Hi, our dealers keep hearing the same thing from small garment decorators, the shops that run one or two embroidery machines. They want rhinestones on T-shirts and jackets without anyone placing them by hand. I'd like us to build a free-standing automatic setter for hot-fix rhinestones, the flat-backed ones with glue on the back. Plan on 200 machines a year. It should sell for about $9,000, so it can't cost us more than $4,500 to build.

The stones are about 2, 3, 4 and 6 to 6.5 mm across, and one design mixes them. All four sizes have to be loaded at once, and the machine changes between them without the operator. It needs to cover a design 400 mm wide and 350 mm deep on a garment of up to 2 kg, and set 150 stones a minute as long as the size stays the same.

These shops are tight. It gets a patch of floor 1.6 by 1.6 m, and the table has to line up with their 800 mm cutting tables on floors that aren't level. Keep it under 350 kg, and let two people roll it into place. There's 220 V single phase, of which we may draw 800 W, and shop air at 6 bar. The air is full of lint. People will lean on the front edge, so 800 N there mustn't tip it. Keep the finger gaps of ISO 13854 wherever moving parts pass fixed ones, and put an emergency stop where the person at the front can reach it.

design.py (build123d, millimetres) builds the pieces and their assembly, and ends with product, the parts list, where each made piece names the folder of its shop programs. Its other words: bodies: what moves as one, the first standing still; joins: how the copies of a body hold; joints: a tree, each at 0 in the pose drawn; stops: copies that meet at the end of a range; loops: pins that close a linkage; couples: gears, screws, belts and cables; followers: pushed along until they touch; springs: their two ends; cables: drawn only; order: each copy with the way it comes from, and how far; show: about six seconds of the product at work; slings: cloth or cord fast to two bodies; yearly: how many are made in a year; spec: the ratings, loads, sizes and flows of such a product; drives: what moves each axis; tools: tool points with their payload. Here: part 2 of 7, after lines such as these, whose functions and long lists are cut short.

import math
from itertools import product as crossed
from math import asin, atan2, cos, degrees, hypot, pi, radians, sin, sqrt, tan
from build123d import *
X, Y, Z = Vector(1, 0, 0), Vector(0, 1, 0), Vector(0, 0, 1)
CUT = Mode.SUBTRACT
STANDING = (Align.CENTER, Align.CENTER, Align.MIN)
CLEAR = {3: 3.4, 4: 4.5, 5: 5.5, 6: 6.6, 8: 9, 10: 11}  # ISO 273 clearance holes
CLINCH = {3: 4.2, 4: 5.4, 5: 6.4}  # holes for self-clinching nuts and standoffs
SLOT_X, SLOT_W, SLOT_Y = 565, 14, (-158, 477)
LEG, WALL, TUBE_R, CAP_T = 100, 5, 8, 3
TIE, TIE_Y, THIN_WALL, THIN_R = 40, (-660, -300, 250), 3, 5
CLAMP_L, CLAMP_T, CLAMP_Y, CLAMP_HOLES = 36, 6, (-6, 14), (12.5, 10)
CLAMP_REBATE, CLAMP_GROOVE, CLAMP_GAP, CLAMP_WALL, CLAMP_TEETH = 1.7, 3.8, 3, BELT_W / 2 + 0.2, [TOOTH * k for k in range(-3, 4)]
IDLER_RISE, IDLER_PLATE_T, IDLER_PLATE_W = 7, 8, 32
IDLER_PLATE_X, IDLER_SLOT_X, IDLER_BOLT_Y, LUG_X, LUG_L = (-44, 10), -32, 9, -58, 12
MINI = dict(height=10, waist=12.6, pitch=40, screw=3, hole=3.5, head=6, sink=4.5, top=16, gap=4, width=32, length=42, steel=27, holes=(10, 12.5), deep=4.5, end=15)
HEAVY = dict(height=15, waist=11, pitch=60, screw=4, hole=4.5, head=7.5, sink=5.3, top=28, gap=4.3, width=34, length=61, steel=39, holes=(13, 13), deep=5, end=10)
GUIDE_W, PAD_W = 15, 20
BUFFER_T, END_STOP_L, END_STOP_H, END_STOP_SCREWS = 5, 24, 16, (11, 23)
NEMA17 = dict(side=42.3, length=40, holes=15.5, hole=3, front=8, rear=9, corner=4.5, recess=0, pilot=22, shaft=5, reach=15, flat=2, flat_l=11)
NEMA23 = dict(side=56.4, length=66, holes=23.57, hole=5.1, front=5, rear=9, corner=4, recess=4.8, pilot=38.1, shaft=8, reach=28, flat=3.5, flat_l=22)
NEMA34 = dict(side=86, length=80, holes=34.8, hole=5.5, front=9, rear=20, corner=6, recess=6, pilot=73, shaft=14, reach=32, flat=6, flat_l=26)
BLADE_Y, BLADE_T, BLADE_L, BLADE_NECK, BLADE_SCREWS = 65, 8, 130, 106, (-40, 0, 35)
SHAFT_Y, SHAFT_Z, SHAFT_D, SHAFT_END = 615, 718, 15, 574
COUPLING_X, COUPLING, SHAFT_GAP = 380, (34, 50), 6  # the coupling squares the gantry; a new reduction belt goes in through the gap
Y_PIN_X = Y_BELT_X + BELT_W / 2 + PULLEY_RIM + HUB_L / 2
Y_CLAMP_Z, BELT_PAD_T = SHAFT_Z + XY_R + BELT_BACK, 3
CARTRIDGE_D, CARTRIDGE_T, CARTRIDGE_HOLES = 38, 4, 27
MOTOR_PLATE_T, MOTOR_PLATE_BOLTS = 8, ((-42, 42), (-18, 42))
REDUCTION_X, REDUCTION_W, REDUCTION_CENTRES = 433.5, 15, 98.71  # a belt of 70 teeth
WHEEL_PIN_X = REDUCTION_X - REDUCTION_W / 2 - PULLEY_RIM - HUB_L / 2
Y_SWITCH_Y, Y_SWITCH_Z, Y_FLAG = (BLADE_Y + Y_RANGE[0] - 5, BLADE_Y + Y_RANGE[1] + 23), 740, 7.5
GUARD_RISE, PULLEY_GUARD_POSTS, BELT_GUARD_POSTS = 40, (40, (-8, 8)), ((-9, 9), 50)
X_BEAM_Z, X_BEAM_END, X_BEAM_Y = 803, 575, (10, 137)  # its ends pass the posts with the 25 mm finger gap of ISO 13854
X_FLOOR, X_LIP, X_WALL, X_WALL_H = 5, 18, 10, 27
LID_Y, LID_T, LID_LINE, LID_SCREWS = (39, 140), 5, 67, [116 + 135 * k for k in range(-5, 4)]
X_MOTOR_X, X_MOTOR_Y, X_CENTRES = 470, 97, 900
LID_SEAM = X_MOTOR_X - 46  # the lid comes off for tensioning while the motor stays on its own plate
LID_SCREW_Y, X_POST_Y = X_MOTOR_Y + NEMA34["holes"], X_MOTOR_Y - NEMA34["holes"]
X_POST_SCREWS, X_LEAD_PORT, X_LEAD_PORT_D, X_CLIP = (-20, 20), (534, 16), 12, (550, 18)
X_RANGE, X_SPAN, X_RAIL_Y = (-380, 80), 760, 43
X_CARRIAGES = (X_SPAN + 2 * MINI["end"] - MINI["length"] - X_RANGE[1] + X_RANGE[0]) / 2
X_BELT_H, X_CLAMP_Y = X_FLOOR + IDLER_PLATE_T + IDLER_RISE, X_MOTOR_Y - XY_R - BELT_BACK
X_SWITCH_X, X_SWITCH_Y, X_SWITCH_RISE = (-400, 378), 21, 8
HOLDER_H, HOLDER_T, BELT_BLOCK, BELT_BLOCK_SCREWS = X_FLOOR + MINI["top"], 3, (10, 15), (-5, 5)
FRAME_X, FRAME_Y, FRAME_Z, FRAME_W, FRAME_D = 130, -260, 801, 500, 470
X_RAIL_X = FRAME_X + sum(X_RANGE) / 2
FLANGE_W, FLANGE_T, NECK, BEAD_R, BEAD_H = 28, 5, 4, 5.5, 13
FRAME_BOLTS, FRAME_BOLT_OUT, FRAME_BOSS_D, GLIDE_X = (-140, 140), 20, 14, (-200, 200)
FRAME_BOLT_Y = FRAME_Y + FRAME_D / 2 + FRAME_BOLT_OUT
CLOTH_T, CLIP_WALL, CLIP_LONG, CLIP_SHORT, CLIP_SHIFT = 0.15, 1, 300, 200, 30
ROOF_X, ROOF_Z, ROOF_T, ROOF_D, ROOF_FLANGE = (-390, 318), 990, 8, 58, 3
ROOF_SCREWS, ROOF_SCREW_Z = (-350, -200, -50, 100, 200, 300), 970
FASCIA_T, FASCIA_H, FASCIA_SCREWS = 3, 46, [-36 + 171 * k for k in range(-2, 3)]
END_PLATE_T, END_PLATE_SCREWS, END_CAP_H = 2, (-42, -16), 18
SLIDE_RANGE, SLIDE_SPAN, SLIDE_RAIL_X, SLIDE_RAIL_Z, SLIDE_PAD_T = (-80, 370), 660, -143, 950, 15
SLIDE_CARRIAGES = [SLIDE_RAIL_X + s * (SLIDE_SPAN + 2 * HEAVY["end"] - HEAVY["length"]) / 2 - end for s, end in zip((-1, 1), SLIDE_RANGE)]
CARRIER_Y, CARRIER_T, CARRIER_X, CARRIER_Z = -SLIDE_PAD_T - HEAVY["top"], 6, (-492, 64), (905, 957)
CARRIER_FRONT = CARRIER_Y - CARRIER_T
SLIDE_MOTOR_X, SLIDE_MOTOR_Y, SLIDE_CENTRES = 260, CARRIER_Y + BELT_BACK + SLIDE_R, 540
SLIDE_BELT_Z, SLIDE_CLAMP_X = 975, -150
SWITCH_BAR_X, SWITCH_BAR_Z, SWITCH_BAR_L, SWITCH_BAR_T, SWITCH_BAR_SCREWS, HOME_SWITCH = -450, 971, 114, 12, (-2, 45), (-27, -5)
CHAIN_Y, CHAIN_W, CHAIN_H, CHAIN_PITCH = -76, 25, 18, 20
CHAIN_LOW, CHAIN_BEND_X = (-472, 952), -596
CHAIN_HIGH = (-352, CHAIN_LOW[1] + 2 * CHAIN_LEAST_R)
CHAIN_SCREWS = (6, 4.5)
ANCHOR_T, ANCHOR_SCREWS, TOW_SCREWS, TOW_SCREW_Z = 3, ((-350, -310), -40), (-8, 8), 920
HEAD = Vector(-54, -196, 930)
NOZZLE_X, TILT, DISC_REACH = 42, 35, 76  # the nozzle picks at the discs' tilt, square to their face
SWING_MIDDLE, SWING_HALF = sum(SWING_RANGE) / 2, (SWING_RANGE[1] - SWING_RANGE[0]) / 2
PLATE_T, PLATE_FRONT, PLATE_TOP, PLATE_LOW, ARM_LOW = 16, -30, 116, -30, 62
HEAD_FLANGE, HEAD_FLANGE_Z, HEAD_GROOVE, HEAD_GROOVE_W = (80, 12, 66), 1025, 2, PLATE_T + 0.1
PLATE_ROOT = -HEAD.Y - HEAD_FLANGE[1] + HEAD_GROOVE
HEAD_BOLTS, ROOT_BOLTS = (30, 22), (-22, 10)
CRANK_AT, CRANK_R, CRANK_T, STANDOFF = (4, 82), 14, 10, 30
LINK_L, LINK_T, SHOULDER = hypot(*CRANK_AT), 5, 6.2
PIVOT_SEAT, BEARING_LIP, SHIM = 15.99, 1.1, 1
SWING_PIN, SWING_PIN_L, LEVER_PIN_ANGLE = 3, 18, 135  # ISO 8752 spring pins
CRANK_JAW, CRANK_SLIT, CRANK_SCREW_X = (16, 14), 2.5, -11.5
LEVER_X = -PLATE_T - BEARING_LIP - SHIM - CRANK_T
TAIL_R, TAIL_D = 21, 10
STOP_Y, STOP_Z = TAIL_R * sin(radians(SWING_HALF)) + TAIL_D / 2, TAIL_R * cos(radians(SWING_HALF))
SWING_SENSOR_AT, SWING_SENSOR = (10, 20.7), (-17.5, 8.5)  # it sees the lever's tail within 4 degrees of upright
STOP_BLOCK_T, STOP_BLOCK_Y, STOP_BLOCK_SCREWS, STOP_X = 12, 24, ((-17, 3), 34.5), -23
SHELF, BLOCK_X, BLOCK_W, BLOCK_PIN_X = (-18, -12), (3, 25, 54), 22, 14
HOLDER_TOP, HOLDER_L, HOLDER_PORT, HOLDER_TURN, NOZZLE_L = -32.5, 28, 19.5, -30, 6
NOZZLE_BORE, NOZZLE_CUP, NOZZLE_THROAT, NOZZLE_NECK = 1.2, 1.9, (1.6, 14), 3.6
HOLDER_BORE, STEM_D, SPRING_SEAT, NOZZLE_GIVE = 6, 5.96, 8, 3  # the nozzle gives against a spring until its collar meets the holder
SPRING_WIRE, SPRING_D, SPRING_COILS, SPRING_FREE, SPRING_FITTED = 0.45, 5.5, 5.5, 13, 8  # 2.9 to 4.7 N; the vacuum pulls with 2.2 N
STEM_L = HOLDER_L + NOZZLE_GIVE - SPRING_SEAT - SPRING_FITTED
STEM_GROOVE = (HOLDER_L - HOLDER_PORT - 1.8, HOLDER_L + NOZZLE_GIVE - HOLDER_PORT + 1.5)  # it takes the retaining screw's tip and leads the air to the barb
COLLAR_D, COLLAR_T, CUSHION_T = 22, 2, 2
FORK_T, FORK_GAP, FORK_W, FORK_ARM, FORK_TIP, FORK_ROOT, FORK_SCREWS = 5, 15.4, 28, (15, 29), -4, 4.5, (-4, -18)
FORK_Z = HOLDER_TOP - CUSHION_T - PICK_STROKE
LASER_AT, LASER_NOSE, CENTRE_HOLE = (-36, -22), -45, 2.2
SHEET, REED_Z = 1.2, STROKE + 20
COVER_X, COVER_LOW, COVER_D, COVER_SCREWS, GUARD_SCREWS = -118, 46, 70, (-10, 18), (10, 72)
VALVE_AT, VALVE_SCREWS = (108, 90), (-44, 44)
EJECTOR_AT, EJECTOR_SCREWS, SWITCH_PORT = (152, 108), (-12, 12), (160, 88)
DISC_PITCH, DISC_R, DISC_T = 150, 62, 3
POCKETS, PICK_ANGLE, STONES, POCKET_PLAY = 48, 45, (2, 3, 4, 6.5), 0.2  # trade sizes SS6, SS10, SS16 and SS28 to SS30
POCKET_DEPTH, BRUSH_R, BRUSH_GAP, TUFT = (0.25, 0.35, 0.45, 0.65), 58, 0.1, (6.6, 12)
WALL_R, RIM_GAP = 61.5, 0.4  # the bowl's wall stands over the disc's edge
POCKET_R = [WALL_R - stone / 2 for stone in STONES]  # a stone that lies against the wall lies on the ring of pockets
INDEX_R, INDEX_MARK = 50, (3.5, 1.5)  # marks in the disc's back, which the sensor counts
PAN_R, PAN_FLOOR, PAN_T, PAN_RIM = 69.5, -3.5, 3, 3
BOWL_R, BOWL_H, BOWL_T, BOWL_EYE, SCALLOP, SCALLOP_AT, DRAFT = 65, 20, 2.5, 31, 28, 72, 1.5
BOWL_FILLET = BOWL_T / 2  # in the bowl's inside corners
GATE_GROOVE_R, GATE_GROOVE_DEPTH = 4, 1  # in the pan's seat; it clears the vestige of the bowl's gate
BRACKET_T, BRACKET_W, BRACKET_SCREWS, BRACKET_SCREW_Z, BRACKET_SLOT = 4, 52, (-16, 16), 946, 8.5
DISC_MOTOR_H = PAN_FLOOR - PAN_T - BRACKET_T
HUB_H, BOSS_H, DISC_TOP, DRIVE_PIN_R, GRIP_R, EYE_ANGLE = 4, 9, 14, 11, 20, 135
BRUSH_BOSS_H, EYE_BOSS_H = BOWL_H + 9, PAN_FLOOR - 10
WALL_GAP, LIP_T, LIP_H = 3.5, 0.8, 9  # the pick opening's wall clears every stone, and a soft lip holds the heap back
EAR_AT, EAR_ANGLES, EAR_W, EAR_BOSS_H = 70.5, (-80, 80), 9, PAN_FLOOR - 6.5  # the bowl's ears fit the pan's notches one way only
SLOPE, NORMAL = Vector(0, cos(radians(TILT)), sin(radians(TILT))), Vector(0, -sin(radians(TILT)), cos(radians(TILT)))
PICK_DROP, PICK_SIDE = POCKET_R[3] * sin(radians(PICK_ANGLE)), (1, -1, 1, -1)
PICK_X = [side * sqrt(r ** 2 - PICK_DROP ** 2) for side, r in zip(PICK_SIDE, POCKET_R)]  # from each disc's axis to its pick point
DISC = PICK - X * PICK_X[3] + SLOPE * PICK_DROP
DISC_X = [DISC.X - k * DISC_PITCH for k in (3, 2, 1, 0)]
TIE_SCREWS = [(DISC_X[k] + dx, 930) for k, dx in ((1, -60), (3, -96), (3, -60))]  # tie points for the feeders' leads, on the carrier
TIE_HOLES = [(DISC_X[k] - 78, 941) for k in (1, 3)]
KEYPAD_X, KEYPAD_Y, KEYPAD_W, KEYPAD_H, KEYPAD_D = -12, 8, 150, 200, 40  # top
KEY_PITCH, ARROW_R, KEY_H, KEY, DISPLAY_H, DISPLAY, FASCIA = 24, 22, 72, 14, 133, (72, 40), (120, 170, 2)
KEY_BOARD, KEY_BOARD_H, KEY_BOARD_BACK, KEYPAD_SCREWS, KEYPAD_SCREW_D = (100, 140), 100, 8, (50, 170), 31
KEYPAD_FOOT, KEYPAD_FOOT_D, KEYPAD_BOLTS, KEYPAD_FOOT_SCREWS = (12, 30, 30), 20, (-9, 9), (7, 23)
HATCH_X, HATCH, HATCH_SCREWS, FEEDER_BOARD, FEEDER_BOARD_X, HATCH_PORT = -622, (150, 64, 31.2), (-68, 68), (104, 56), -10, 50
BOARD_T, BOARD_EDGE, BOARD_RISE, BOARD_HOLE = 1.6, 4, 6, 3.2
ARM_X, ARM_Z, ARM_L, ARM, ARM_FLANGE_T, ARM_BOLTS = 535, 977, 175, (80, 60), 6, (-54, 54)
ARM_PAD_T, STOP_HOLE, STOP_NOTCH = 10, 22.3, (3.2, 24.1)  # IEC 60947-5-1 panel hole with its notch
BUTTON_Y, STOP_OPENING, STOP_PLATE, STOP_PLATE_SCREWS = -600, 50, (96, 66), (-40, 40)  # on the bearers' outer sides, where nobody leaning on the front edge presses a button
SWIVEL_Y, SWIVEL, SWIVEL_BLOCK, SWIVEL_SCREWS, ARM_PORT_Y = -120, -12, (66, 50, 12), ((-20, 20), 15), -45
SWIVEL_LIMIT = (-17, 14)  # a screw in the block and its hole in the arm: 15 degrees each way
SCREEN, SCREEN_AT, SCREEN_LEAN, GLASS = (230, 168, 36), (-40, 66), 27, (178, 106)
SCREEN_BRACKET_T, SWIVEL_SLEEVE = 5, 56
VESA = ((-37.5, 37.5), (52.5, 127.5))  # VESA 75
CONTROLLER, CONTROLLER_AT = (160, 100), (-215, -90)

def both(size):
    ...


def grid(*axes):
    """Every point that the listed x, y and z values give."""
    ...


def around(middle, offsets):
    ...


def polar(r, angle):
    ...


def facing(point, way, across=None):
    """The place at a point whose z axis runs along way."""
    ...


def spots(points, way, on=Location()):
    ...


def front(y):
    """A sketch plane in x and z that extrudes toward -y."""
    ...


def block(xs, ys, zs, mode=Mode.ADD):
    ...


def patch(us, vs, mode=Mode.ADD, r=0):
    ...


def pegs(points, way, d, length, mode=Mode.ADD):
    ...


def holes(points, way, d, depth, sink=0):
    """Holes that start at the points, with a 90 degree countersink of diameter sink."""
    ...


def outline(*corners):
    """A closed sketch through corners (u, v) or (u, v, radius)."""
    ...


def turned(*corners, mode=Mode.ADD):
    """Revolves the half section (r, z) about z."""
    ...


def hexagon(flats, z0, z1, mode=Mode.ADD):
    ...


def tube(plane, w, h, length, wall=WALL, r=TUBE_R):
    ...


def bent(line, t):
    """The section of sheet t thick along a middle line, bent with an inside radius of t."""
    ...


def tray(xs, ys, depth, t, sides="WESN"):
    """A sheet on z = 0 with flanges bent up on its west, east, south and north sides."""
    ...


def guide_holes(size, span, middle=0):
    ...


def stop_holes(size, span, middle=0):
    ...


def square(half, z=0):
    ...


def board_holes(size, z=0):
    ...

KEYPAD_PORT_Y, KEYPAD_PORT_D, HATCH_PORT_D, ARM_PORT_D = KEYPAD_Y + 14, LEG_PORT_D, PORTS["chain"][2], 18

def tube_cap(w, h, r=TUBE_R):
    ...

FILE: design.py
def pinned_shaft(start, end, pins):
    with BuildPart() as shaft:
        pegs([(start, 0, 0)], X, SHAFT_D, end - start)
        holes(grid(pins, 0, SHAFT_D / 2), -Z, 4, SHAFT_D)  # ISO 8752 spring pins
    return shaft.part


def make_cross_shaft():
    return pinned_shaft(-SHAFT_END, COUPLING_X - SHAFT_GAP / 2, -Y_PIN_X)


def make_drive_shaft():
    return pinned_shaft(COUPLING_X + SHAFT_GAP / 2, SHAFT_END, (WHEEL_PIN_X, Y_PIN_X))


def make_end_stop():
    """x counts from the rail's end."""
    with BuildPart() as stop:
        block((BUFFER_T, BUFFER_T + END_STOP_L), both(PAD_W / 2), (0, END_STOP_H))
        holes(grid(END_STOP_SCREWS, 0, 0), Z, CLEAR[3], END_STOP_H)
    return stop.part


def make_pulley_guard():
    with BuildPart() as guard:
        add(tray((-24, PULLEY_GUARD_POSTS[0] + 7), both(26), GUARD_RISE - 3, SHEET, "SN"))
        holes(grid(*PULLEY_GUARD_POSTS, 0), Z, CLEAR[4], SHEET)
    return guard.part


def make_belt_guard():
    with BuildPart() as guard:
        add(tray(both(37), (-40, 124), GUARD_RISE - 1.5, SHEET))
        holes([(0, 0, 0)], Z, COUPLING[0] + 4, SHEET)  # it slides off over the coupling
        holes(grid(*BELT_GUARD_POSTS, 0), Z, CLEAR[4], SHEET)
    return guard.part


def make_bearing_cartridge():
    spigot, seat = CARTRIDGE_D / 2 - 0.1, CARTRIDGE_T - 9  # seat for a 6002 bearing
    with BuildPart() as cartridge:
        turned((14, -9), (spigot - 0.5, -9), (spigot, -8.5), (spigot, 0), (33, 0), (33, CARTRIDGE_T), (16.5, CARTRIDGE_T), (15.99, CARTRIDGE_T - 0.5), (15.99, seat), (14, seat))
        holes(grid(both(CARTRIDGE_HOLES), 0, CARTRIDGE_T), -Z, CLEAR[4], CARTRIDGE_T)
    return cartridge.part


def make_y_motor_plate():
    with BuildPart() as plate:
        with BuildSketch():
            patch(both(56), (-46, 158), r=8)
            Circle(NEMA34["pilot"] / 2 + 0.2, mode=CUT)
            with Locations((0, REDUCTION_CENTRES)):
                Circle(36.5, mode=CUT)  # clears the inner bearing cartridge
            with Locations(*grid(MOTOR_PLATE_BOLTS[0], around(REDUCTION_CENTRES, MOTOR_PLATE_BOLTS[1]))):
                SlotOverall(12, CLEAR[6], rotation=90, mode=CUT)  # slots tighten the belt
        extrude(amount=MOTOR_PLATE_T)
        holes(square(NEMA34["holes"]), Z, 5, MOTOR_PLATE_T)
        holes(grid(BELT_GUARD_POSTS[0], REDUCTION_CENTRES - BELT_GUARD_POSTS[1], 0), Z, 4, MOTOR_PLATE_T)
    return plate.part


def make_idler_plate():
    with BuildPart() as plate:
        with BuildSketch():
            patch(IDLER_PLATE_X, both(IDLER_PLATE_W / 2), r=3)
            Circle(6 / 2, mode=CUT)
            with Locations(*grid(IDLER_SLOT_X, both(IDLER_BOLT_Y))):
                SlotOverall(12, CLEAR[5], mode=CUT)
        extrude(amount=IDLER_PLATE_T)
        holes([(IDLER_PLATE_X[0], 0, IDLER_PLATE_T / 2)], X, 4, 16)
    return plate.part


def make_tension_lug():
    with BuildPart() as lug:
        block(both(LUG_L / 2), both(IDLER_PLATE_W / 2), (0, IDLER_PLATE_T))
        holes(grid(0, both(IDLER_BOLT_Y), 0), Z, CLEAR[5], IDLER_PLATE_T)
        holes([(-LUG_L / 2, 0, IDLER_PLATE_T / 2)], X, CLEAR[4], LUG_L)
    return lug.part


def belt_clamp(hole):
    """Grips seven teeth; the belt's back lies on z = 0."""
    with BuildPart() as clamp:
        block(both(CLAMP_L / 2), CLAMP_Y, (0, CLAMP_T))
        block(both(CLAMP_L / 2), (CLAMP_Y[0], CLAMP_WALL), (0, CLAMP_REBATE), CUT)
        with BuildSketch():
            with Locations(*grid(CLAMP_TEETH, CLAMP_Y[0])):
                SlotCenterToCenter(2 * (CLAMP_WALL + 0.3 - CLAMP_Y[0]), CLAMP_GAP, rotation=90)
        extrude(amount=CLAMP_GROOVE, mode=CUT)
        holes(grid(both(CLAMP_HOLES[0]), CLAMP_HOLES[1], 0), Z, hole, CLAMP_T)
    return clamp.part


def make_belt_clamp():
    return belt_clamp(CLEAR[3])


def make_slide_belt_clamp():
    return belt_clamp(3)


def make_belt_pad():
    with BuildPart() as pad:
        with BuildSketch():
            patch(both(CLAMP_L / 2), (-Y_FLAG, CLAMP_Y[1] + 1), r=2)  # its inner edge trips the Y switches
        extrude(amount=-BELT_PAD_T)
        holes(grid(both(CLAMP_HOLES[0]), CLAMP_HOLES[1], 0), -Z, CLEAR[3], BELT_PAD_T)
    return pad.part


def make_x_beam():
    y0, y1 = X_BEAM_Y
    idler = X_MOTOR_X - X_CENTRES
    with BuildPart() as beam:
        section = outline((y0, 0), (y1, 0), (y1, X_WALL_H), (y1 - X_WALL, X_WALL_H), (y1 - X_WALL, X_FLOOR), (y0 + X_FLOOR, X_FLOOR), (y0 + X_FLOOR, X_LIP), (y0 + 1.5, X_LIP), (y0, X_LIP - 1.5))
        extrude(Plane.YZ * section, X_BEAM_END, both=True)
        holes(grid(guide_holes(MINI, X_SPAN, X_RAIL_X) + stop_holes(MINI, X_SPAN, X_RAIL_X), X_RAIL_Y, X_FLOOR) + grid(X_SWITCH_X, X_SWITCH_Y, X_FLOOR), -Z, 3, X_FLOOR)
        holes(grid(both(SLOT_X), around(BLADE_Y, BLADE_SCREWS), X_FLOOR), -Z, CLEAR[4], X_FLOOR)
        holes(grid(around(idler, (IDLER_SLOT_X, LUG_X)), around(X_MOTOR_Y, both(IDLER_BOLT_Y)), X_FLOOR), -Z, CLINCH[5], X_FLOOR)
        holes([(X_MOTOR_X, X_MOTOR_Y, X_FLOOR)], -Z, 18, X_FLOOR)
        holes(grid(around(X_MOTOR_X, X_POST_SCREWS), X_POST_Y, 0), Z, CLEAR[4], X_FLOOR, sink=9)
        holes(grid(LID_SCREWS, LID_SCREW_Y, X_WALL_H), -Z, 4, 12)
        holes(grid(around(X_MOTOR_X, both(NEMA34["holes"])), LID_SCREW_Y, X_WALL_H), -Z, 5, 16)
        holes(grid(around(FRAME_X, both(CLAMP_HOLES[0])), y1, X_BELT_H - CLAMP_HOLES[1]), -Y, 7.5, X_WALL)  # for the belt clamp's screws
        holes([(X_LEAD_PORT[0], y1, X_LEAD_PORT[1])], -Y, X_LEAD_PORT_D, X_WALL)
        holes([(X_CLIP[0], y1, X_CLIP[1])], -Y, 4, X_WALL)
    return beam.part


def lid(x0, x1):
    a, b = around(LID_SCREW_Y, both(4.2))
    section = outline((LID_Y[0], 0), (LID_Y[1], 0), (LID_Y[1], LID_T), (b, LID_T), (b, LID_T - 2), (a, LID_T - 2), (a, LID_T),
                      (LID_LINE + 1, LID_T), (LID_LINE, LID_T - 1), (LID_LINE - 1, LID_T), (LID_Y[0], LID_T))
    extrude(Plane.YZ.offset(x0) * section, x1 - x0)
    holes(grid(LID_SCREWS, LID_SCREW_Y, 0), Z, CLEAR[4], LID_T)
    holes(grid(both(SLOT_X), around(BLADE_Y, BLADE_SCREWS[1:]), 0), Z, 9, LID_T)  # for the driver


def make_x_lid():
    with BuildPart() as cover:
        lid(-X_BEAM_END, LID_SEAM - 0.5)
    return cover.part


def make_x_motor_plate():
    with BuildPart() as plate:
        lid(LID_SEAM, X_BEAM_END)
        holes([(X_MOTOR_X, X_MOTOR_Y, 0)], Z, NEMA34["pilot"] + 0.3, LID_T)
        holes([Vector(p) + (X_MOTOR_X, X_MOTOR_Y) for p in square(NEMA34["holes"])], Z, CLEAR[5], LID_T)
    return plate.part


def make_x_motor_post():
    h = X_WALL_H - X_FLOOR
    with BuildPart() as post:
        block(both(NEMA34["side"] / 2), both(6), (0, h))
        holes(grid(both(NEMA34["holes"]), 0, h), -Z, 5, 16)
        holes(grid(X_POST_SCREWS, 0, 0), Z, 4, 12)
    return post.part


def make_frame_holder():
    with BuildPart() as holder:
        with BuildSketch():
            patch(both(X_CARRIAGES + 19), (FRAME_BOLT_Y - 9, X_CLAMP_Y), r=3)
        extrude(amount=HOLDER_T)
        for at in both(X_CARRIAGES):
            holes(grid(around(at, both(MINI["holes"][0])), around(X_RAIL_Y, both(MINI["holes"][1])), 0), Z, CLEAR[3], HOLDER_T)
        holes(grid(BELT_BLOCK_SCREWS, X_CLAMP_Y - BELT_BLOCK[0] / 2, 0), Z, CLEAR[3], HOLDER_T)
        holes(grid(FRAME_BOLTS, FRAME_BOLT_Y, 0), Z, CLEAR[5], HOLDER_T)
    return holder.part


def make_x_belt_block():
    t, h = BELT_BLOCK
    with BuildPart() as piece:
        block(both(CLAMP_L / 2), (-t, 0), (-h, 0))
        holes(grid(BELT_BLOCK_SCREWS, -t / 2, 0), -Z, 3, 9)
        holes(grid(both(CLAMP_HOLES[0]), 0, X_BELT_H - CLAMP_HOLES[1] - HOLDER_H), -Y, 3, t)
    return piece.part


# Cloth frame and clips; y points out of the frame from the middle of the rib

def frame_bar(length):
    with BuildPart() as bar:
        with BuildSketch(Plane.YZ):
            patch((-NECK / 2, FLANGE_W), (0, FLANGE_T))
            patch(both(NECK / 2), (0, BEAD_H))
            with Locations((0, BEAD_H)):
                Circle(BEAD_R)
        extrude(amount=length / 2 + FLANGE_W + 1, both=True)
        for s in both(1):
            split(bisect_by=Plane((s * length / 2, 0, 0), z_dir=(-s, 1, 0)))
    return bar.part


def make_frame_bar():
    return frame_bar(FRAME_W)


def make_frame_side():
    return frame_bar(FRAME_D)


def make_frame_boss():
    h = X_BEAM_Z + HOLDER_H - FRAME_Z - FLANGE_T
    with BuildPart() as boss:
        pegs([(0, 0, 0)], Z, FRAME_BOSS_D, h)
        holes([(0, 0, h)], -Z, 5, h)
    return boss.part


def clip(length):
    """A springy C that snaps over bead and cloth and is drawn 0.2 into them; its inner lip holds the cloth down, and a finger peels it off by the outer one."""
    bore, jaw, throat, t = BEAD_R + CLOTH_T - 0.2, 5.1, -1.8, CLIP_WALL
    with BuildPart() as piece:
        with BuildSketch(Plane.YZ):
            Circle(bore + t)
            add(outline((-jaw, throat), (-jaw - t, throat), (-6 - t, -11.5), (-6, -11.5)))
            add(outline((jaw, throat), (jaw + t, throat), (5.7 + t, t - 5.2, 0.5), (10.5, t - 3), (10.5 + t / 2, -2.9), (6, -5.8, 1.2)))
            Circle(bore, mode=CUT)
            add(outline((-jaw, throat), (jaw, throat), (6, -5.8), (6, -11.5), (-6, -11.5)), mode=CUT)
        extrude(amount=length / 2, both=True)
    return piece.part


def make_long_clip():
    return clip(CLIP_LONG)


def make_short_clip():
    return clip(CLIP_SHORT)


# Colour slide

def make_slide_roof():
    with BuildPart() as roof:
        section = outline((0, 0), (-ROOF_D, 0), (-ROOF_D, -ROOF_T), (-ROOF_FLANGE, -ROOF_T), (-ROOF_FLANGE, -28), (0, -28))
        extrude(Plane.YZ.offset(ROOF_X[0]) * section, ROOF_X[1] - ROOF_X[0])
        holes([(SLIDE_MOTOR_X, SLIDE_MOTOR_Y, 0)], -Z, NEMA23["pilot"] + 0.3, ROOF_T)
        holes([Vector(p) + (SLIDE_MOTOR_X, SLIDE_MOTOR_Y) for p in square(NEMA23["holes"])], -Z, 4, ROOF_T)
        with BuildSketch():
            with Locations((SLIDE_MOTOR_X - SLIDE_CENTRES, SLIDE_MOTOR_Y)):
                SlotOverall(12, CLEAR[6])  # the idler tightens the belt
        extrude(amount=-ROOF_T, mode=CUT)
        holes(grid(*ANCHOR_SCREWS, 0), -Z, 4, ROOF_T)
        holes(grid(ROOF_SCREWS, 0, ROOF_SCREW_Z - ROOF_Z), -Y, CLEAR[5], ROOF_FLANGE)
        holes(grid(FASCIA_SCREWS, -ROOF_D, -ROOF_T / 2), Y, 4, 11)
        for x, way in zip(ROOF_X, (X, -X)):
            holes(grid(x, END_PLATE_SCREWS, -ROOF_T / 2), way, 3, 9)
    return roof.part


def make_slide_cover():
    t = FASCIA_T
    with BuildPart() as cover:
        section = outline((0, 0), (-t, 0), (-t, -17), (1.2 - t, -18), (1.2 - t, -20), (-t, -21), (-t, 1.5 - FASCIA_H), (1.5 - t, -FASCIA_H), (0, -FASCIA_H))
        extrude(Plane.YZ.offset(ROOF_X[0]) * section, ROOF_X[1] - ROOF_X[0])
        holes(grid(FASCIA_SCREWS, 0, -ROOF_T / 2), -Y, CLEAR[4], t)
    return cover.part


def make_slide_end_plate():
    with BuildPart() as plate:
        nose, gap, step = -ROOF_D - FASCIA_T, CARRIER_Y + 3, CARRIER_Z[1] + 3 - ROOF_Z  # the carrier passes through the notch
        extrude(outline((-0.5, 0, 2), (nose, 0, 2), (nose, step, 2), (gap, step, 2), (gap, -FASCIA_H, 2), (-0.5, -FASCIA_H, 2)), END_PLATE_T)
        holes(grid(END_PLATE_SCREWS, -ROOF_T / 2, 0), Z, CLEAR[3], END_PLATE_T)
    return plate.part


def make_slide_end_cap():
    with BuildPart() as cap:
        nose = -ROOF_D - FASCIA_T  # rail and carrier run on under it
        extrude(outline((-0.5, 0, 2), (nose, 0, 2), (nose, -FASCIA_H, 1), (-ROOF_D, -FASCIA_H, 1), (-ROOF_D, -END_CAP_H, 2), (-0.5, -END_CAP_H, 2)), END_PLATE_T)
        holes(grid(END_PLATE_SCREWS, -ROOF_T / 2, 0), Z, CLEAR[3], END_PLATE_T)
    return cap.part


def make_switch_bar():
    with BuildPart() as bar:
        block(both(SWITCH_BAR_L / 2), (-SWITCH_BAR_T, 0), both(PAD_W / 2))
        holes(grid(SWITCH_BAR_SCREWS, -SWITCH_BAR_T, 0), Y, CLEAR[4], SWITCH_BAR_T, sink=9)
        holes([(HOME_SWITCH[0], -SWITCH_BAR_T, HOME_SWITCH[1])], Y, 3, 8)
    return bar.part


def make_disc_carrier():
    (x0, x1), (low, top), (left, right) = CARRIER_X, around(-SLIDE_RAIL_Z, CARRIER_Z), SLIDE_CARRIAGES
    ear, horn = 18, SLIDE_BELT_Z + 6 - SLIDE_RAIL_Z
    a, b = around(SLIDE_CLAMP_X, both(CLAMP_L / 2))
    with BuildPart() as carrier:
        extrude(outline((x0, low, 4), (x1, low, 4), (x1, top, 4), (b, top, 3), (b, horn, 3), (a, horn, 3), (a, ear, 3), (right - 20, ear, 3), (right - 20, top, 3),
                        (left + 20, top, 3), (left + 20, ear, 3), (left - 20, ear, 3), (left - 20, top, 3), (x0, top, 4)), CARRIER_T)
        for x in SLIDE_CARRIAGES:
            holes(grid(around(x, both(HEAVY["holes"][0])), both(HEAVY["holes"][1]), 0), Z, CLEAR[4], CARRIER_T)
        for x in DISC_X:
            holes(grid(around(x, BRACKET_SCREWS), BRACKET_SCREW_Z - SLIDE_RAIL_Z, 0), Z, 4, CARRIER_T)
        holes(grid(around(CHAIN_LOW[0], TOW_SCREWS), TOW_SCREW_Z - SLIDE_RAIL_Z, 0), Z, 4, CARRIER_T)
        for points, d in ((TIE_SCREWS, 4), (TIE_HOLES, CLEAR[3])):
            holes([(x, z - SLIDE_RAIL_Z, 0) for x, z in points], Z, d, CARRIER_T)
        holes(grid(around(SLIDE_CLAMP_X, both(CLAMP_HOLES[0])), SLIDE_BELT_Z - CLAMP_HOLES[1] - SLIDE_RAIL_Z, 0), Z, CLEAR[3], CARRIER_T)
    return carrier.part


def make_chain_anchor():
    with BuildPart() as plate:
        with BuildSketch():
            patch((-12, 52), (-CHAIN_W / 2, ANCHOR_SCREWS[1] - CHAIN_Y + 8), r=3)
        extrude(amount=ANCHOR_T)
        holes(grid(around(-CHAIN_HIGH[0], ANCHOR_SCREWS[0]), ANCHOR_SCREWS[1] - CHAIN_Y, 0), Z, CLEAR[4], ANCHOR_T)
        holes(grid(CHAIN_SCREWS[0], both(CHAIN_SCREWS[1]), 0), Z, 3, ANCHOR_T)
    return plate.part


def make_chain_tow():
    drop = TOW_SCREW_Z - CHAIN_LOW[1] + CHAIN_H / 2
    back = CARRIER_FRONT - CHAIN_Y
    with BuildPart() as tow:
        extrude(Plane.YZ * bent([(-CHAIN_W / 2, -ANCHOR_T / 2), (back - ANCHOR_T / 2, -ANCHOR_T / 2), (back - ANCHOR_T / 2, drop - 7)], ANCHOR_T), 14, both=True)
        holes(grid(TOW_SCREWS, back, drop), -Y, CLEAR[4], ANCHOR_T)
        holes(grid(CHAIN_SCREWS[0], both(CHAIN_SCREWS[1]), 0), -Z, 3, ANCHOR_T)
    return tow.part


# Feeders; z is the disc's axis, y runs up the slope

def on_slope(y, z):
    """A place given in the machine's y and z, seen from a disc."""
    p = Vector(0, y - DISC.Y, z - DISC.Z)
    return (p.dot(SLOPE), p.dot(NORMAL))


def make_feeder_bracket():
    h, y = DISC_MOTOR_H + BRACKET_T / 2, CARRIER_FRONT - BRACKET_T / 2
    knee = (y - DISC.Y - h * NORMAL.Y) / SLOPE.Y
    with BuildPart() as bracket:
        extrude(Plane.YZ * bent([(-BRACKET_W / 2, h), (knee, h), on_slope(y, CARRIER_Z[1] - 2)], BRACKET_T), BRACKET_W / 2, both=True)
        holes([(0, 0, DISC_MOTOR_H)], Z, NEMA17["pilot"] + 0.4, BRACKET_T)
        holes(square(NEMA17["holes"], DISC_MOTOR_H), Z, CLEAR[3], BRACKET_T)
        with BuildSketch(Plane((0, *on_slope(CARRIER_FRONT, BRACKET_SCREW_Z)), X, (0, -SLOPE.Y, -NORMAL.Y))):
            with Locations(*grid(BRACKET_SCREWS, 0)):
                SlotOverall(BRACKET_SLOT, CLEAR[4], rotation=90)  # slots bring the four discs to one pick height
        extrude(amount=BRACKET_T, mode=CUT)
    return bracket.part


def lean(height):
    return height * tan(radians(DRAFT))


def ears(z, turn=0):
    return [(*polar(EAR_AT, turn + a), z) for a in EAR_ANGLES]


def ear_outlines(play, turn=0):
    with BuildSketch() as shape:
        with Locations(*[Rot(0, 0, turn + a) for a in EAR_ANGLES]):
            patch((BOWL_R - 1.5, EAR_AT), both(EAR_W / 2 + play))
            with Locations((EAR_AT, 0)):
                Circle(EAR_W / 2 + play)
    return Plane.XY.offset(PAN_FLOOR) * shape.sketch


def pan_body():
    low = PAN_FLOOR - PAN_T
    with BuildPart() as body:
        turned((0, low), (PAN_R - lean(PAN_RIM - low), low, 2), (PAN_R, PAN_RIM), (0, PAN_RIM))
        for r, depth in ((EAR_W / 2 + PAN_T, PAN_RIM - low), (4, PAN_RIM - EAR_BOSS_H)):  # lugs for the bowl's ears, with bosses for their inserts
            with Locations(*spots(ears(PAN_RIM, PICK_ANGLE), -Z)):
                Cone(r, r - lean(depth), depth, align=STANDING)
        with Locations(facing((*polar(INDEX_R, EYE_ANGLE), low), -Z)):
            Cone(5.2, 5.2 - lean(low - EYE_BOSS_H), low - EYE_BOSS_H, align=STANDING)  # boss for the sensor
    return body.part


def pan_moulding():
    low, seat = PAN_FLOOR - PAN_T, BOWL_R + 0.25  # the seat keeps the bowl clear of the disc
    with BuildPart() as pan:
        add(pan_body())
        turned((0, low), (6, low), (6 + lean(PAN_T), PAN_FLOOR), (seat, PAN_FLOOR, 0.2), (seat + lean(PAN_RIM - PAN_FLOOR), PAN_RIM), (0, PAN_RIM), mode=CUT)
        extrude(ear_outlines(0.2, PICK_ANGLE), PAN_RIM - PAN_FLOOR, taper=-DRAFT, mode=CUT)
        with Locations((*polar(seat + GATE_GROOVE_DEPTH - GATE_GROOVE_R, PICK_ANGLE), PAN_FLOOR)):
            Cone(GATE_GROOVE_R, GATE_GROOVE_R + lean(PAN_RIM - PAN_FLOOR), PAN_RIM - PAN_FLOOR, align=STANDING, mode=CUT)
        holes(ears(PAN_FLOOR, PICK_ANGLE), -Z, 4, PAN_FLOOR - EAR_BOSS_H)  # M3 heat-set inserts
        holes(square(NEMA17["holes"], PAN_FLOOR), -Z, CLEAR[3], PAN_T, sink=6.7)
        with Locations(facing((*polar(INDEX_R, EYE_ANGLE), PAN_FLOOR), -Z)):
            Cone(1.9, 1.9 - lean(PAN_FLOOR - EYE_BOSS_H), PAN_FLOOR - EYE_BOSS_H, align=STANDING, mode=CUT)
    return pan.part


def make_feeder_pan():
    with BuildPart() as pan:
        add(pan_moulding())
        holes([(*polar(INDEX_R, EYE_ANGLE), PAN_FLOOR)], -Z, 5, PAN_FLOOR - EYE_BOSS_H)
    return pan.part


def drafted(x, r, z0, z1, flare, mode):
    """A round of radius r at the pan's floor that widens (flare 1) or narrows (-1) upward."""
    with Locations((x, 0, z0)):
        Cone(r + flare * lean(z0 - PAN_FLOOR), r + flare * lean(z1 - PAN_FLOOR), z1 - z0, align=STANDING, mode=mode)


def bowl_body():
    """The bowl's outside; the pick opening lies toward -x, the brush toward +x."""
    with BuildPart() as body:
        turned((BOWL_EYE, PAN_FLOOR), (BOWL_R, PAN_FLOOR), (BOWL_R - lean(BOWL_H - PAN_FLOOR), BOWL_H, 2), (BOWL_EYE + lean(2 * (BOWL_H - PAN_FLOOR)), BOWL_H, 2))
        drafted(-SCALLOP_AT, SCALLOP, PAN_FLOOR - 1, BOWL_H + 1, 2, CUT)
        drafted(BRUSH_R, 6.2, BOWL_H - 1, BRUSH_BOSS_H, -1, Mode.ADD)
        drafted(BRUSH_R, 1.1, BOWL_H - BOWL_T, BRUSH_BOSS_H + 1, 1, CUT)
        extrude(ear_outlines(0), BOWL_T)
        holes(ears(PAN_FLOOR), Z, CLEAR[3], BOWL_T)
    return body.part

def bowl_room():
    top, r = BOWL_H - BOWL_T, BOWL_R - BOWL_T
    with BuildPart() as room:
        turned((0, PAN_FLOOR - 1), (r + lean(1), PAN_FLOOR - 1), (r - lean(RIM_GAP - PAN_FLOOR), RIM_GAP, RIM_GAP), (WALL_R, RIM_GAP), (WALL_R - lean(top - RIM_GAP), top), (0, top))
        drafted(-SCALLOP_AT, SCALLOP + BOWL_T, WALL_GAP, BOWL_H, 2, CUT)
        drafted(0, BOWL_EYE + BOWL_T, 10, BOWL_H, 2, CUT)
        roof = room.faces().sort_by(Axis.Z)[-1]
        fillet([e for e in room.edges() if e.distance_to(roof) < 1e-3 and (e in roof.edges() or abs(e.center().Y) > 1)], BOWL_FILLET)
    return room.part


def make_feeder_bowl():
    with BuildPart() as bowl:
        add(bowl_body())
        add(bowl_room(), mode=CUT)
        holes([(BRUSH_R, 0, BRUSH_BOSS_H)], -Z, 5, BRUSH_BOSS_H - BOWL_H + BOWL_T)
    return bowl.part


def pocket_disc(k):
    """With a mark over the sensor, a pocket lies at the pick point."""
    angles, clock = [360 / POCKETS * n for n in range(POCKETS)], degrees(atan2(-PICK_DROP, PICK_X[k]))
    with BuildPart() as disc:
        turned((15.5, -DISC_T), (DISC_R, -DISC_T), (DISC_R, 0), (28, 0), (24, BOSS_H), (8, BOSS_H), (8, DISC_TOP), (6, DISC_TOP), (6, HUB_H), (15.5, HUB_H))
        holes([(*polar(POCKET_R[k], clock + a), 0) for a in angles], -Z, STONES[k] + POCKET_PLAY, POCKET_DEPTH[k])
        holes([(*polar(INDEX_R, a), -DISC_T) for a in angles], Z, *INDEX_MARK)
        holes([(0, DRIVE_PIN_R, BOSS_H)], -Z, 3.2, BOSS_H - HUB_H)
        holes(grid(both(GRIP_R), 0, BOSS_H), -Z, 3, BOSS_H + DISC_T)
    return disc.part


def make_disc_2_mm():
    return pocket_disc(0)


def make_disc_3_mm():
    return pocket_disc(1)


def make_disc_4_mm():
    return pocket_disc(2)


def make_disc_6_mm():
    return pocket_disc(3)


def make_disc_hub():
    top, spigot = DISC_TOP - 0.5, 11.95 / 2
    with BuildPart() as hub:
        turned((2.5, -DISC_T), (15, -DISC_T), (15, HUB_H), (spigot, HUB_H), (spigot, top - 0.5), (spigot - 0.5, top), (2.5, top))
        holes([(0, 0, top)], -Z, 6, 9)
        holes([(0, -15, 0.5)], Y, 4, 15)
        holes([(0, DRIVE_PIN_R, HUB_H)], -Z, 2.98, HUB_H + DISC_T)
    return hub.part


# Head

def make_head_plate():
    with BuildPart() as plate:
        extrude(Plane.YZ * outline((PLATE_ROOT, PLATE_TOP), (PLATE_FRONT, PLATE_TOP, 3), (PLATE_FRONT, -14, 5.5), (LASER_NOSE, -14, 1), (LASER_NOSE, PLATE_LOW, 1),
                                   (18, PLATE_LOW, 10), (36, 0, 20), (36, ARM_LOW, 20), (PLATE_ROOT, ARM_LOW)), -PLATE_T)
        holes([(0, 0, 0)], -X, PIVOT_SEAT, PLATE_T)  # seat for two F688 bearings
        holes([(0, *LASER_AT)], -X, 8, PLATE_T)
        holes([(0, CRANK_AT[0] + y, CRANK_AT[1] + z) for y, z, _ in square(NEMA23["holes"])] + grid(0, *STOP_BLOCK_SCREWS), -X, 4, PLATE_T)
        holes([Vector(0, sum(FORK_ARM) / 2, z).rotate(Axis.X, TILT) for z in FORK_SCREWS] + [(0, *SWING_SENSOR_AT)], -X, 5, PLATE_T)
        holes(grid(0, around(VALVE_AT[0], VALVE_SCREWS), VALVE_AT[1]) + grid(0, around(EJECTOR_AT[0], EJECTOR_SCREWS), EJECTOR_AT[1]), -X, 4, PLATE_T)
        holes([(0, *SWITCH_PORT)], -X, 9, PLATE_T)  # for the vacuum switch's lead
        middle = -PLATE_T / 2
        holes(grid(middle, PLATE_ROOT, around(HEAD_FLANGE_Z - HEAD.Z, ROOT_BOLTS)), -Y, 6, 18)
        holes(grid(middle, COVER_SCREWS, PLATE_TOP), -Z, 3, 8)
        holes(grid(middle, PLATE_FRONT, GUARD_SCREWS), Y, 3, 8)
        holes([(middle, LASER_NOSE, LASER_AT[1])], Y, 4, LASER_AT[0] - LASER_NOSE)
    return plate.part


def make_head_flange():
    w, t, h = HEAD_FLANGE
    with BuildPart() as flange:
        with BuildSketch():
            RectangleRounded(w, h, 4)
        extrude(amount=t)
        block(both(HEAD_GROOVE_W / 2), both(h / 2), (t - HEAD_GROOVE, t), CUT)
        holes(grid(both(HEAD_BOLTS[0]), both(HEAD_BOLTS[1]), 0), Z, CLEAR[5], t)
        holes(grid(0, ROOT_BOLTS, 0), Z, CLEAR[6], t)
        holes(grid(0, ROOT_BOLTS, 0), Z, 11, 6.5)
        holes(grid(both(HEAD_BOLTS[0]), 0, 0), Z, 4.98, t)
    return flange.part


def pin_hole(z, angle):
    """A hole for a spring pin across the z axis."""
    holes([(*polar(SWING_PIN_L, angle), z)], (*polar(-1, angle), 0), SWING_PIN, 2 * SWING_PIN_L)


def make_pivot_shaft():
    a, b, r = LEVER_X, BLOCK_X[1] - 1, 4
    with BuildPart() as shaft:
        turned((0, a), (r - 0.5, a), (r, a + 0.5), (r, BEARING_LIP), (5.2, BEARING_LIP), (5.2, BLOCK_X[0]), (r, BLOCK_X[0]), (r, b - 0.5), (r - 0.5, b), (0, b))
        for z, angle in ((LEVER_X + CRANK_T / 2, LEVER_PIN_ANGLE - SWING_MIDDLE), (BLOCK_PIN_X, 0)):
            pin_hole(z, angle)
    return shaft.part


def make_swing_block():
    (x0, x1, x2), (low, shelf), top = BLOCK_X, SHELF, 8
    with BuildPart() as piece:
        extrude(front(BLOCK_W / 2) * outline((x0, low), (x2, low), (x2, shelf), (x1, shelf, 5.5), (x1, top, 2), (x0, top)), BLOCK_W)
        holes([(x0, 0, 0)], X, 8.02, x1 - x0)
        holes([(BLOCK_PIN_X, -BLOCK_W / 2, 0)], Y, SWING_PIN, BLOCK_W)
        holes([(NOZZLE_X, 0, shelf)], -Z, 12.2, shelf - low)  # ISO 6432 nose, M12 x 1.25
    return piece.part


def crank(tail):
    """A hub with its arm along x. The lever is pinned and has a tail along y for the stops; the crank has jaws that clamp the motor's shaft."""
    with BuildPart() as piece:
        with BuildSketch() as shape:
            Circle(9)
            with Locations((CRANK_R / 2, 0)):
                SlotCenterToCenter(CRANK_R, TAIL_D)
            if tail:
                with Locations((0, TAIL_R / 2)):
                    SlotCenterToCenter(TAIL_R, TAIL_D, rotation=90)
                patch((0, 9), (0, 9))
                with Locations((9, 9)):
                    Circle(9 - TAIL_D / 2, mode=CUT)
            else:
                patch((-CRANK_JAW[0], 0), both(CRANK_JAW[1] / 2))
            fillet([v for v in shape.vertices() if abs(hypot(v.X, v.Y) - 9) < 1e-3 and abs(v.Y) > 1], 4)
            Circle(8.02 / 2, mode=CUT)
        extrude(amount=CRANK_T)
        holes([(CRANK_R, 0, 0)], Z, 4, CRANK_T)
        if tail:
            pin_hole(CRANK_T / 2, LEVER_PIN_ANGLE)
        else:
            holes([(CRANK_SCREW_X, 0, CRANK_T / 2)], Y, CLEAR[4], CRANK_JAW[1] / 2)
            holes([(CRANK_SCREW_X, 0, CRANK_T / 2)], -Y, 4, CRANK_JAW[1] / 2)
    return piece.part


def make_swing_crank():
    with BuildPart() as piece:
        add(crank(False))
        block((-CRANK_JAW[0], 0), both(CRANK_SLIT / 2), (0, CRANK_T), CUT)
    return piece.part


def make_swing_lever():
    return crank(True)


def make_swing_link():
    with BuildPart() as link:
        with BuildSketch() as shape:
            patch((0, LINK_L), both(4))
            with Locations((0, 0), (LINK_L, 0)):
                Circle(7)
            fillet([v for v in shape.vertices() if abs(abs(v.Y) - 4) < 1e-3], 6)
        extrude(amount=LINK_T)
        holes(grid((0, LINK_L), 0, 0), Z, 7.98, LINK_T)
    return link.part


def make_stop_block():
    y = STOP_BLOCK_Y
    with BuildPart() as piece:
        extrude(outline((-y, 14), (-14, 14), (-14, 29, 4), (14, 29, 4), (14, 14), (y, 14), (y, 40, 3), (-y, 40, 3)), -STOP_BLOCK_T)
        holes(grid(*STOP_BLOCK_SCREWS, 0), -Z, CLEAR[4], STOP_BLOCK_T)
        holes([(-y, STOP_Z, STOP_X + PLATE_T)], X, 5, 2 * y)
    return piece.part


def make_pick_stop():
    """A fork that ends the plunge at the stone when the nozzle is swung back; z runs up the swung nozzle."""
    (near, far), middle = FORK_ARM, FORK_Z - FORK_T / 2
    with BuildPart() as fork:
        extrude(front(far) * bent([(FORK_T / 2, 5), (FORK_T / 2, middle), (NOZZLE_X + FORK_W / 2, middle)], FORK_T), far - near)
        with BuildSketch(Plane.XY.offset(FORK_Z)):
            patch(around(NOZZLE_X, both(FORK_W / 2)), (FORK_TIP, near))
            with Locations((NOZZLE_X, FORK_TIP)):
                SlotCenterToCenter(2 * (FORK_ROOT - FORK_TIP), FORK_GAP, rotation=90, mode=CUT)
        extrude(amount=-FORK_T)
        with BuildSketch(Plane.YZ):
            with Locations(*grid((near + far) / 2, FORK_SCREWS)):
                SlotOverall(8.5, CLEAR[5], rotation=90)  # slots set the pick height
        extrude(amount=FORK_T, mode=CUT)
    return fork.part


def make_stop_collar():
    with BuildPart() as collar:
        pegs([(0, 0, 0)], Z, COLLAR_D, COLLAR_T)
        holes([(0, 0, 0)], Z, 4.2, COLLAR_T)
    return collar.part


def make_nozzle_holder():
    with BuildPart() as holder:
        hexagon(12, -HOLDER_L, 0)
        holes([(0, 0, 0)], -Z, 4, SPRING_SEAT)
        holes([(0, 0, -HOLDER_L)], Z, HOLDER_BORE, HOLDER_L - SPRING_SEAT, sink=HOLDER_BORE + 0.8)
        holes([(0, -6, -HOLDER_PORT)], Y, 3, 12)  # for the barb and, opposite, the retaining screw
    return holder.part


def make_nozzle(stem=STEM_D):
    r, neck, (low, high) = stem / 2, NOZZLE_NECK / 2, STEM_GROOVE
    with BuildPart() as nozzle:
        turned((0, STEM_L), (r - 0.3, STEM_L), (r, STEM_L - 0.3), (r, high), (neck, high), (neck, low), (r, low), (r, 0), (4.5, 0), (4.5, -1.5), (3, -1.5), (1.3, -NOZZLE_L), (0, -NOZZLE_L))
        holes([(0, 0, -NOZZLE_L)], Z, NOZZLE_BORE, NOZZLE_L + STEM_L, sink=NOZZLE_CUP)
        holes([(0, 0, STEM_L)], -Z, *NOZZLE_THROAT)
        holes([(0, -r, (low + high) / 2)], Y, 1.4, STEM_D)
    return nozzle.part


def make_nozzle_spring():
    return make_ring(SPRING_D - 2 * SPRING_WIRE, SPRING_D, SPRING_FITTED)


def make_laser_holder():
    a, b = -NOZZLE_X - PLATE_T - 2, 10
    with BuildPart() as holder:
        turned((0, a + CENTRE_HOLE), (CENTRE_HOLE * tan(pi / 6), a), (3.47, a), (3.97, a + 0.5), (3.97, -b), (7.5, -b), (8, 0.5 - b), (8, b - 0.5), (7.5, b), (0, b))
        holes([(0, 8, 0)], -Y, 9.2, 16)
        holes([(0, 0, b)], -Z, 4, b)
    return holder.part


def make_head_cover():
    y = PLATE_FRONT - SHEET
    with BuildPart() as cover:
        add(Plane((0, y, 0), X, Y) * tray((COVER_X, 0), (-PLATE_TOP - SHEET, -COVER_LOW), COVER_D, SHEET, "WS"))
        extrude(front(PLATE_FRONT) * outline((-32, COVER_LOW), (0, COVER_LOW), (0, 84), (-12, 84), (-12, 98), (-32, 98)), SHEET, mode=CUT)
        holes(grid(-PLATE_T / 2, COVER_SCREWS, PLATE_TOP), Z, CLEAR[3], SHEET)
    return cover.part


def make_link_guard():
    y, left, right = PLATE_FRONT - SHEET / 2, -46, -PLATE_T - 2
    with BuildPart() as guard:
        extrude(front(PLATE_FRONT) * outline((0, 83), (-27, 83), (-31, COVER_LOW - 1), (left, 6), (left, 2), (-PLATE_T, 2), (-PLATE_T, -8, 2), (0, -8, 2)), SHEET)
        extrude(Plane.YZ.offset(left) * bent([(y, 4), (y, -2), tuple(Vector(y, -2) + polar(17, -30))[:2]], SHEET), right - left)
        holes(grid(-PLATE_T / 2, PLATE_FRONT, GUARD_SCREWS), -Y, CLEAR[3], SHEET)
    return guard.part


# Keypad; x across, y down from the beam's top, z back from its face

def make_keypad_case():
    with BuildPart() as case:
        add(tray(both(KEYPAD_W / 2), (-KEYPAD_H, 0), KEYPAD_D, SHEET, "WES"))
        with BuildSketch():
            patch(both(KEY_PITCH + 10), around(-KEY_H, both(KEY_PITCH + 10)), r=2)
            patch(both(DISPLAY[0] / 2 + 1), around(-DISPLAY_H, both(DISPLAY[1] / 2 + 1)), r=1)
        extrude(amount=SHEET, mode=CUT)
        holes([(x, y - KEY_BOARD_H, 0) for x, y, _ in board_holes(KEY_BOARD)], Z, CLINCH[3], SHEET)
        holes(grid(-KEYPAD_W / 2, [-h for h in KEYPAD_SCREWS], KEYPAD_SCREW_D), X, 3.2, KEYPAD_W)
        holes(grid(-KEYPAD_W / 2, [-h for h in KEYPAD_FOOT_SCREWS], KEYPAD_FOOT_D), X, CLEAR[4], KEYPAD_W)
    return case.part


def make_keypad_back():
    half, low = KEYPAD_W / 2 - SHEET, KEYPAD_FOOT[2] + 8
    with BuildPart() as back:
        add(Plane((0, 0, KEYPAD_D), X, -Z) * tray(both(half), (low, KEYPAD_H - 2), 15, SHEET, "WE"))
        block(both(half - 3), (-low, -0.5), (KEYPAD_D - SHEET, KEYPAD_D))
        holes(grid(-half, [-h for h in KEYPAD_SCREWS], KEYPAD_SCREW_D), X, 2.2, 2 * half)
    return back.part


def make_keypad_foot():
    w, d, h = KEYPAD_FOOT
    with BuildPart() as foot:
        block(both(w / 2), both(d / 2), (0, h))
        holes(grid(0, KEYPAD_BOLTS, 0), Z, CLEAR[5], h)
        holes(grid(-w / 2, 0, KEYPAD_FOOT_SCREWS), X, 4, w)
    return foot.part


def arrow(size):
    return outline(*[(*polar(size, 120 * k), 1) for k in range(3)])


def make_keypad_fascia():
    window = arrow(10)
    with BuildPart() as fascia:
        with BuildSketch():
            patch(both(FASCIA[0] / 2), around(-KEYPAD_H / 2, both(FASCIA[1] / 2)), r=5)
            patch(both(DISPLAY[0] / 2 + 0.3), around(-DISPLAY_H, both(DISPLAY[1] / 2 + 0.3)), CUT)
            with Locations((0, -KEY_H)):
                with Locations((0, 0), *square(KEY_PITCH)):
                    RectangleRounded(KEY + 1, KEY + 1, 2, mode=CUT)
                with PolarLocations(ARROW_R, 4):
                    add(window, mode=CUT)
        extrude(amount=-FASCIA[2])
    return fascia.part


def make_board_cover():
    with BuildPart() as cover:
        add(tray(both(HATCH[0] / 2), both(HATCH[1] / 2), HATCH[2] - 0.3, SHEET))
        holes(grid(HATCH_SCREWS, 0, 0), Z, CLEAR[3], SHEET)
    return cover.part


def board(size):
    with BuildPart() as laminate:
        block(both(size[0] / 2), both(size[1] / 2), (0, BOARD_T))
        holes(board_holes(size), Z, BOARD_HOLE, BOARD_T)
    return laminate.part


def make_keypad_board():
    return board(KEY_BOARD)


def make_feeder_board():
    return board(FEEDER_BOARD)


def make_controller_board():
    return board(CONTROLLER)


# Screen arm; its sizes count from its axis at the beam's face

SCREEN_PLACE = Pos(0, SCREEN_AT[0], SCREEN_AT[1] - ARM[1] / 2) * Rot(90 - SCREEN_LEAN, 0, 0)  # seen from the swivel block


def make_screen_arm():
    with BuildPart() as arm:
        tube(front(-ARM_PAD_T - ARM_FLANGE_T), ARM[0], ARM[1], ARM_L - ARM_PAD_T - ARM_FLANGE_T - CAP_T, THIN_WALL, THIN_R)
        holes([(0, SWIVEL_Y, ARM[1] / 2)], -Z, CLEAR[8], THIN_WALL)
        holes([(0, SWIVEL_Y, -ARM[1] / 2)], Z, 19, THIN_WALL)  # the knob and its sleeve pass here and clamp the top wall
        holes([(0, ARM_PORT_Y, ARM[1] / 2)], -Z, ARM_PORT_D, THIN_WALL)
        holes([(0, SWIVEL_Y + SWIVEL_LIMIT[0], ARM[1] / 2)], -Z, SWIVEL_LIMIT[1], THIN_WALL)  # the limit screw's tip runs in here
    return arm.part


def arm_plate(t, hole):
    with BuildPart() as plate:
        with BuildSketch():
            RectangleRounded(2 * ARM_BOLTS[1] + 24, ARM[1] + 10, 6)
            RectangleRounded(60, 46, 5, mode=CUT)
        extrude(amount=t)
        holes(grid(ARM_BOLTS, 0, 0), Z, hole, t)
    return plate.part


def make_arm_flange():
    return arm_plate(ARM_FLANGE_T, CLEAR[8])


def make_arm_pad():
    return arm_plate(ARM_PAD_T, 8)  # welded on the beam behind the flange


def stop_hole():
    Circle(STOP_HOLE / 2, mode=CUT)
    patch(both(STOP_NOTCH[0] / 2), (0, STOP_NOTCH[1] - STOP_HOLE / 2), CUT)


def make_arm_cap():
    return tube_cap(*ARM, THIN_R)


def make_stop_plate():
    with BuildPart() as plate:
        with BuildSketch():
            RectangleRounded(*STOP_PLATE, 5)
            stop_hole()
        extrude(amount=CAP_T)
        holes(grid(STOP_PLATE_SCREWS, 0, 0), Z, CLEAR[4], CAP_T)
    return plate.part


def make_swivel_block():
    w, d, h = SWIVEL_BLOCK
    with BuildPart() as piece:
        block(both(w / 2), both(d / 2), (0, h))
        holes([(0, 0, 0)], Z, 8, h)
        holes([(0, SWIVEL_LIMIT[0], 0)], Z, 5, h)
        holes(grid(*SWIVEL_SCREWS, 0), Z, CLEAR[4], h, sink=9)
    return piece.part


def make_screen_bracket():
    def at(x, y, back):
        return (SCREEN_PLACE * Pos(x, y, -SCREEN[2] - back)).position

    foot, top = SWIVEL_BLOCK[2] + SCREEN_BRACKET_T / 2, at(0, VESA[1][1] + 10, SCREEN_BRACKET_T / 2)
    knee = top.Y - (top.Z - foot) * tan(radians(SCREEN_LEAN))
    with BuildPart() as bracket:
        extrude(Plane.YZ * bent([(SWIVEL_BLOCK[1] / 2, foot), (knee, foot), (top.Y, top.Z)], SCREEN_BRACKET_T), SWIVEL_BLOCK[0] / 2, both=True)
        with BuildSketch(Plane(SCREEN_PLACE).offset(-SCREEN[2])):
            patch(both(VESA[0][1] + 10), (VESA[1][0] - 10, VESA[1][1] + 10), r=6)
        extrude(amount=-SCREEN_BRACKET_T)
        holes([at(x, y, 0) for x, y in grid(*VESA)], at(0, 0, 1) - at(0, 0, 0), CLEAR[4], SCREEN_BRACKET_T)
        holes(grid(*SWIVEL_SCREWS, SWIVEL_BLOCK[2]), Z, 4, SCREEN_BRACKET_T)
    return bracket.part
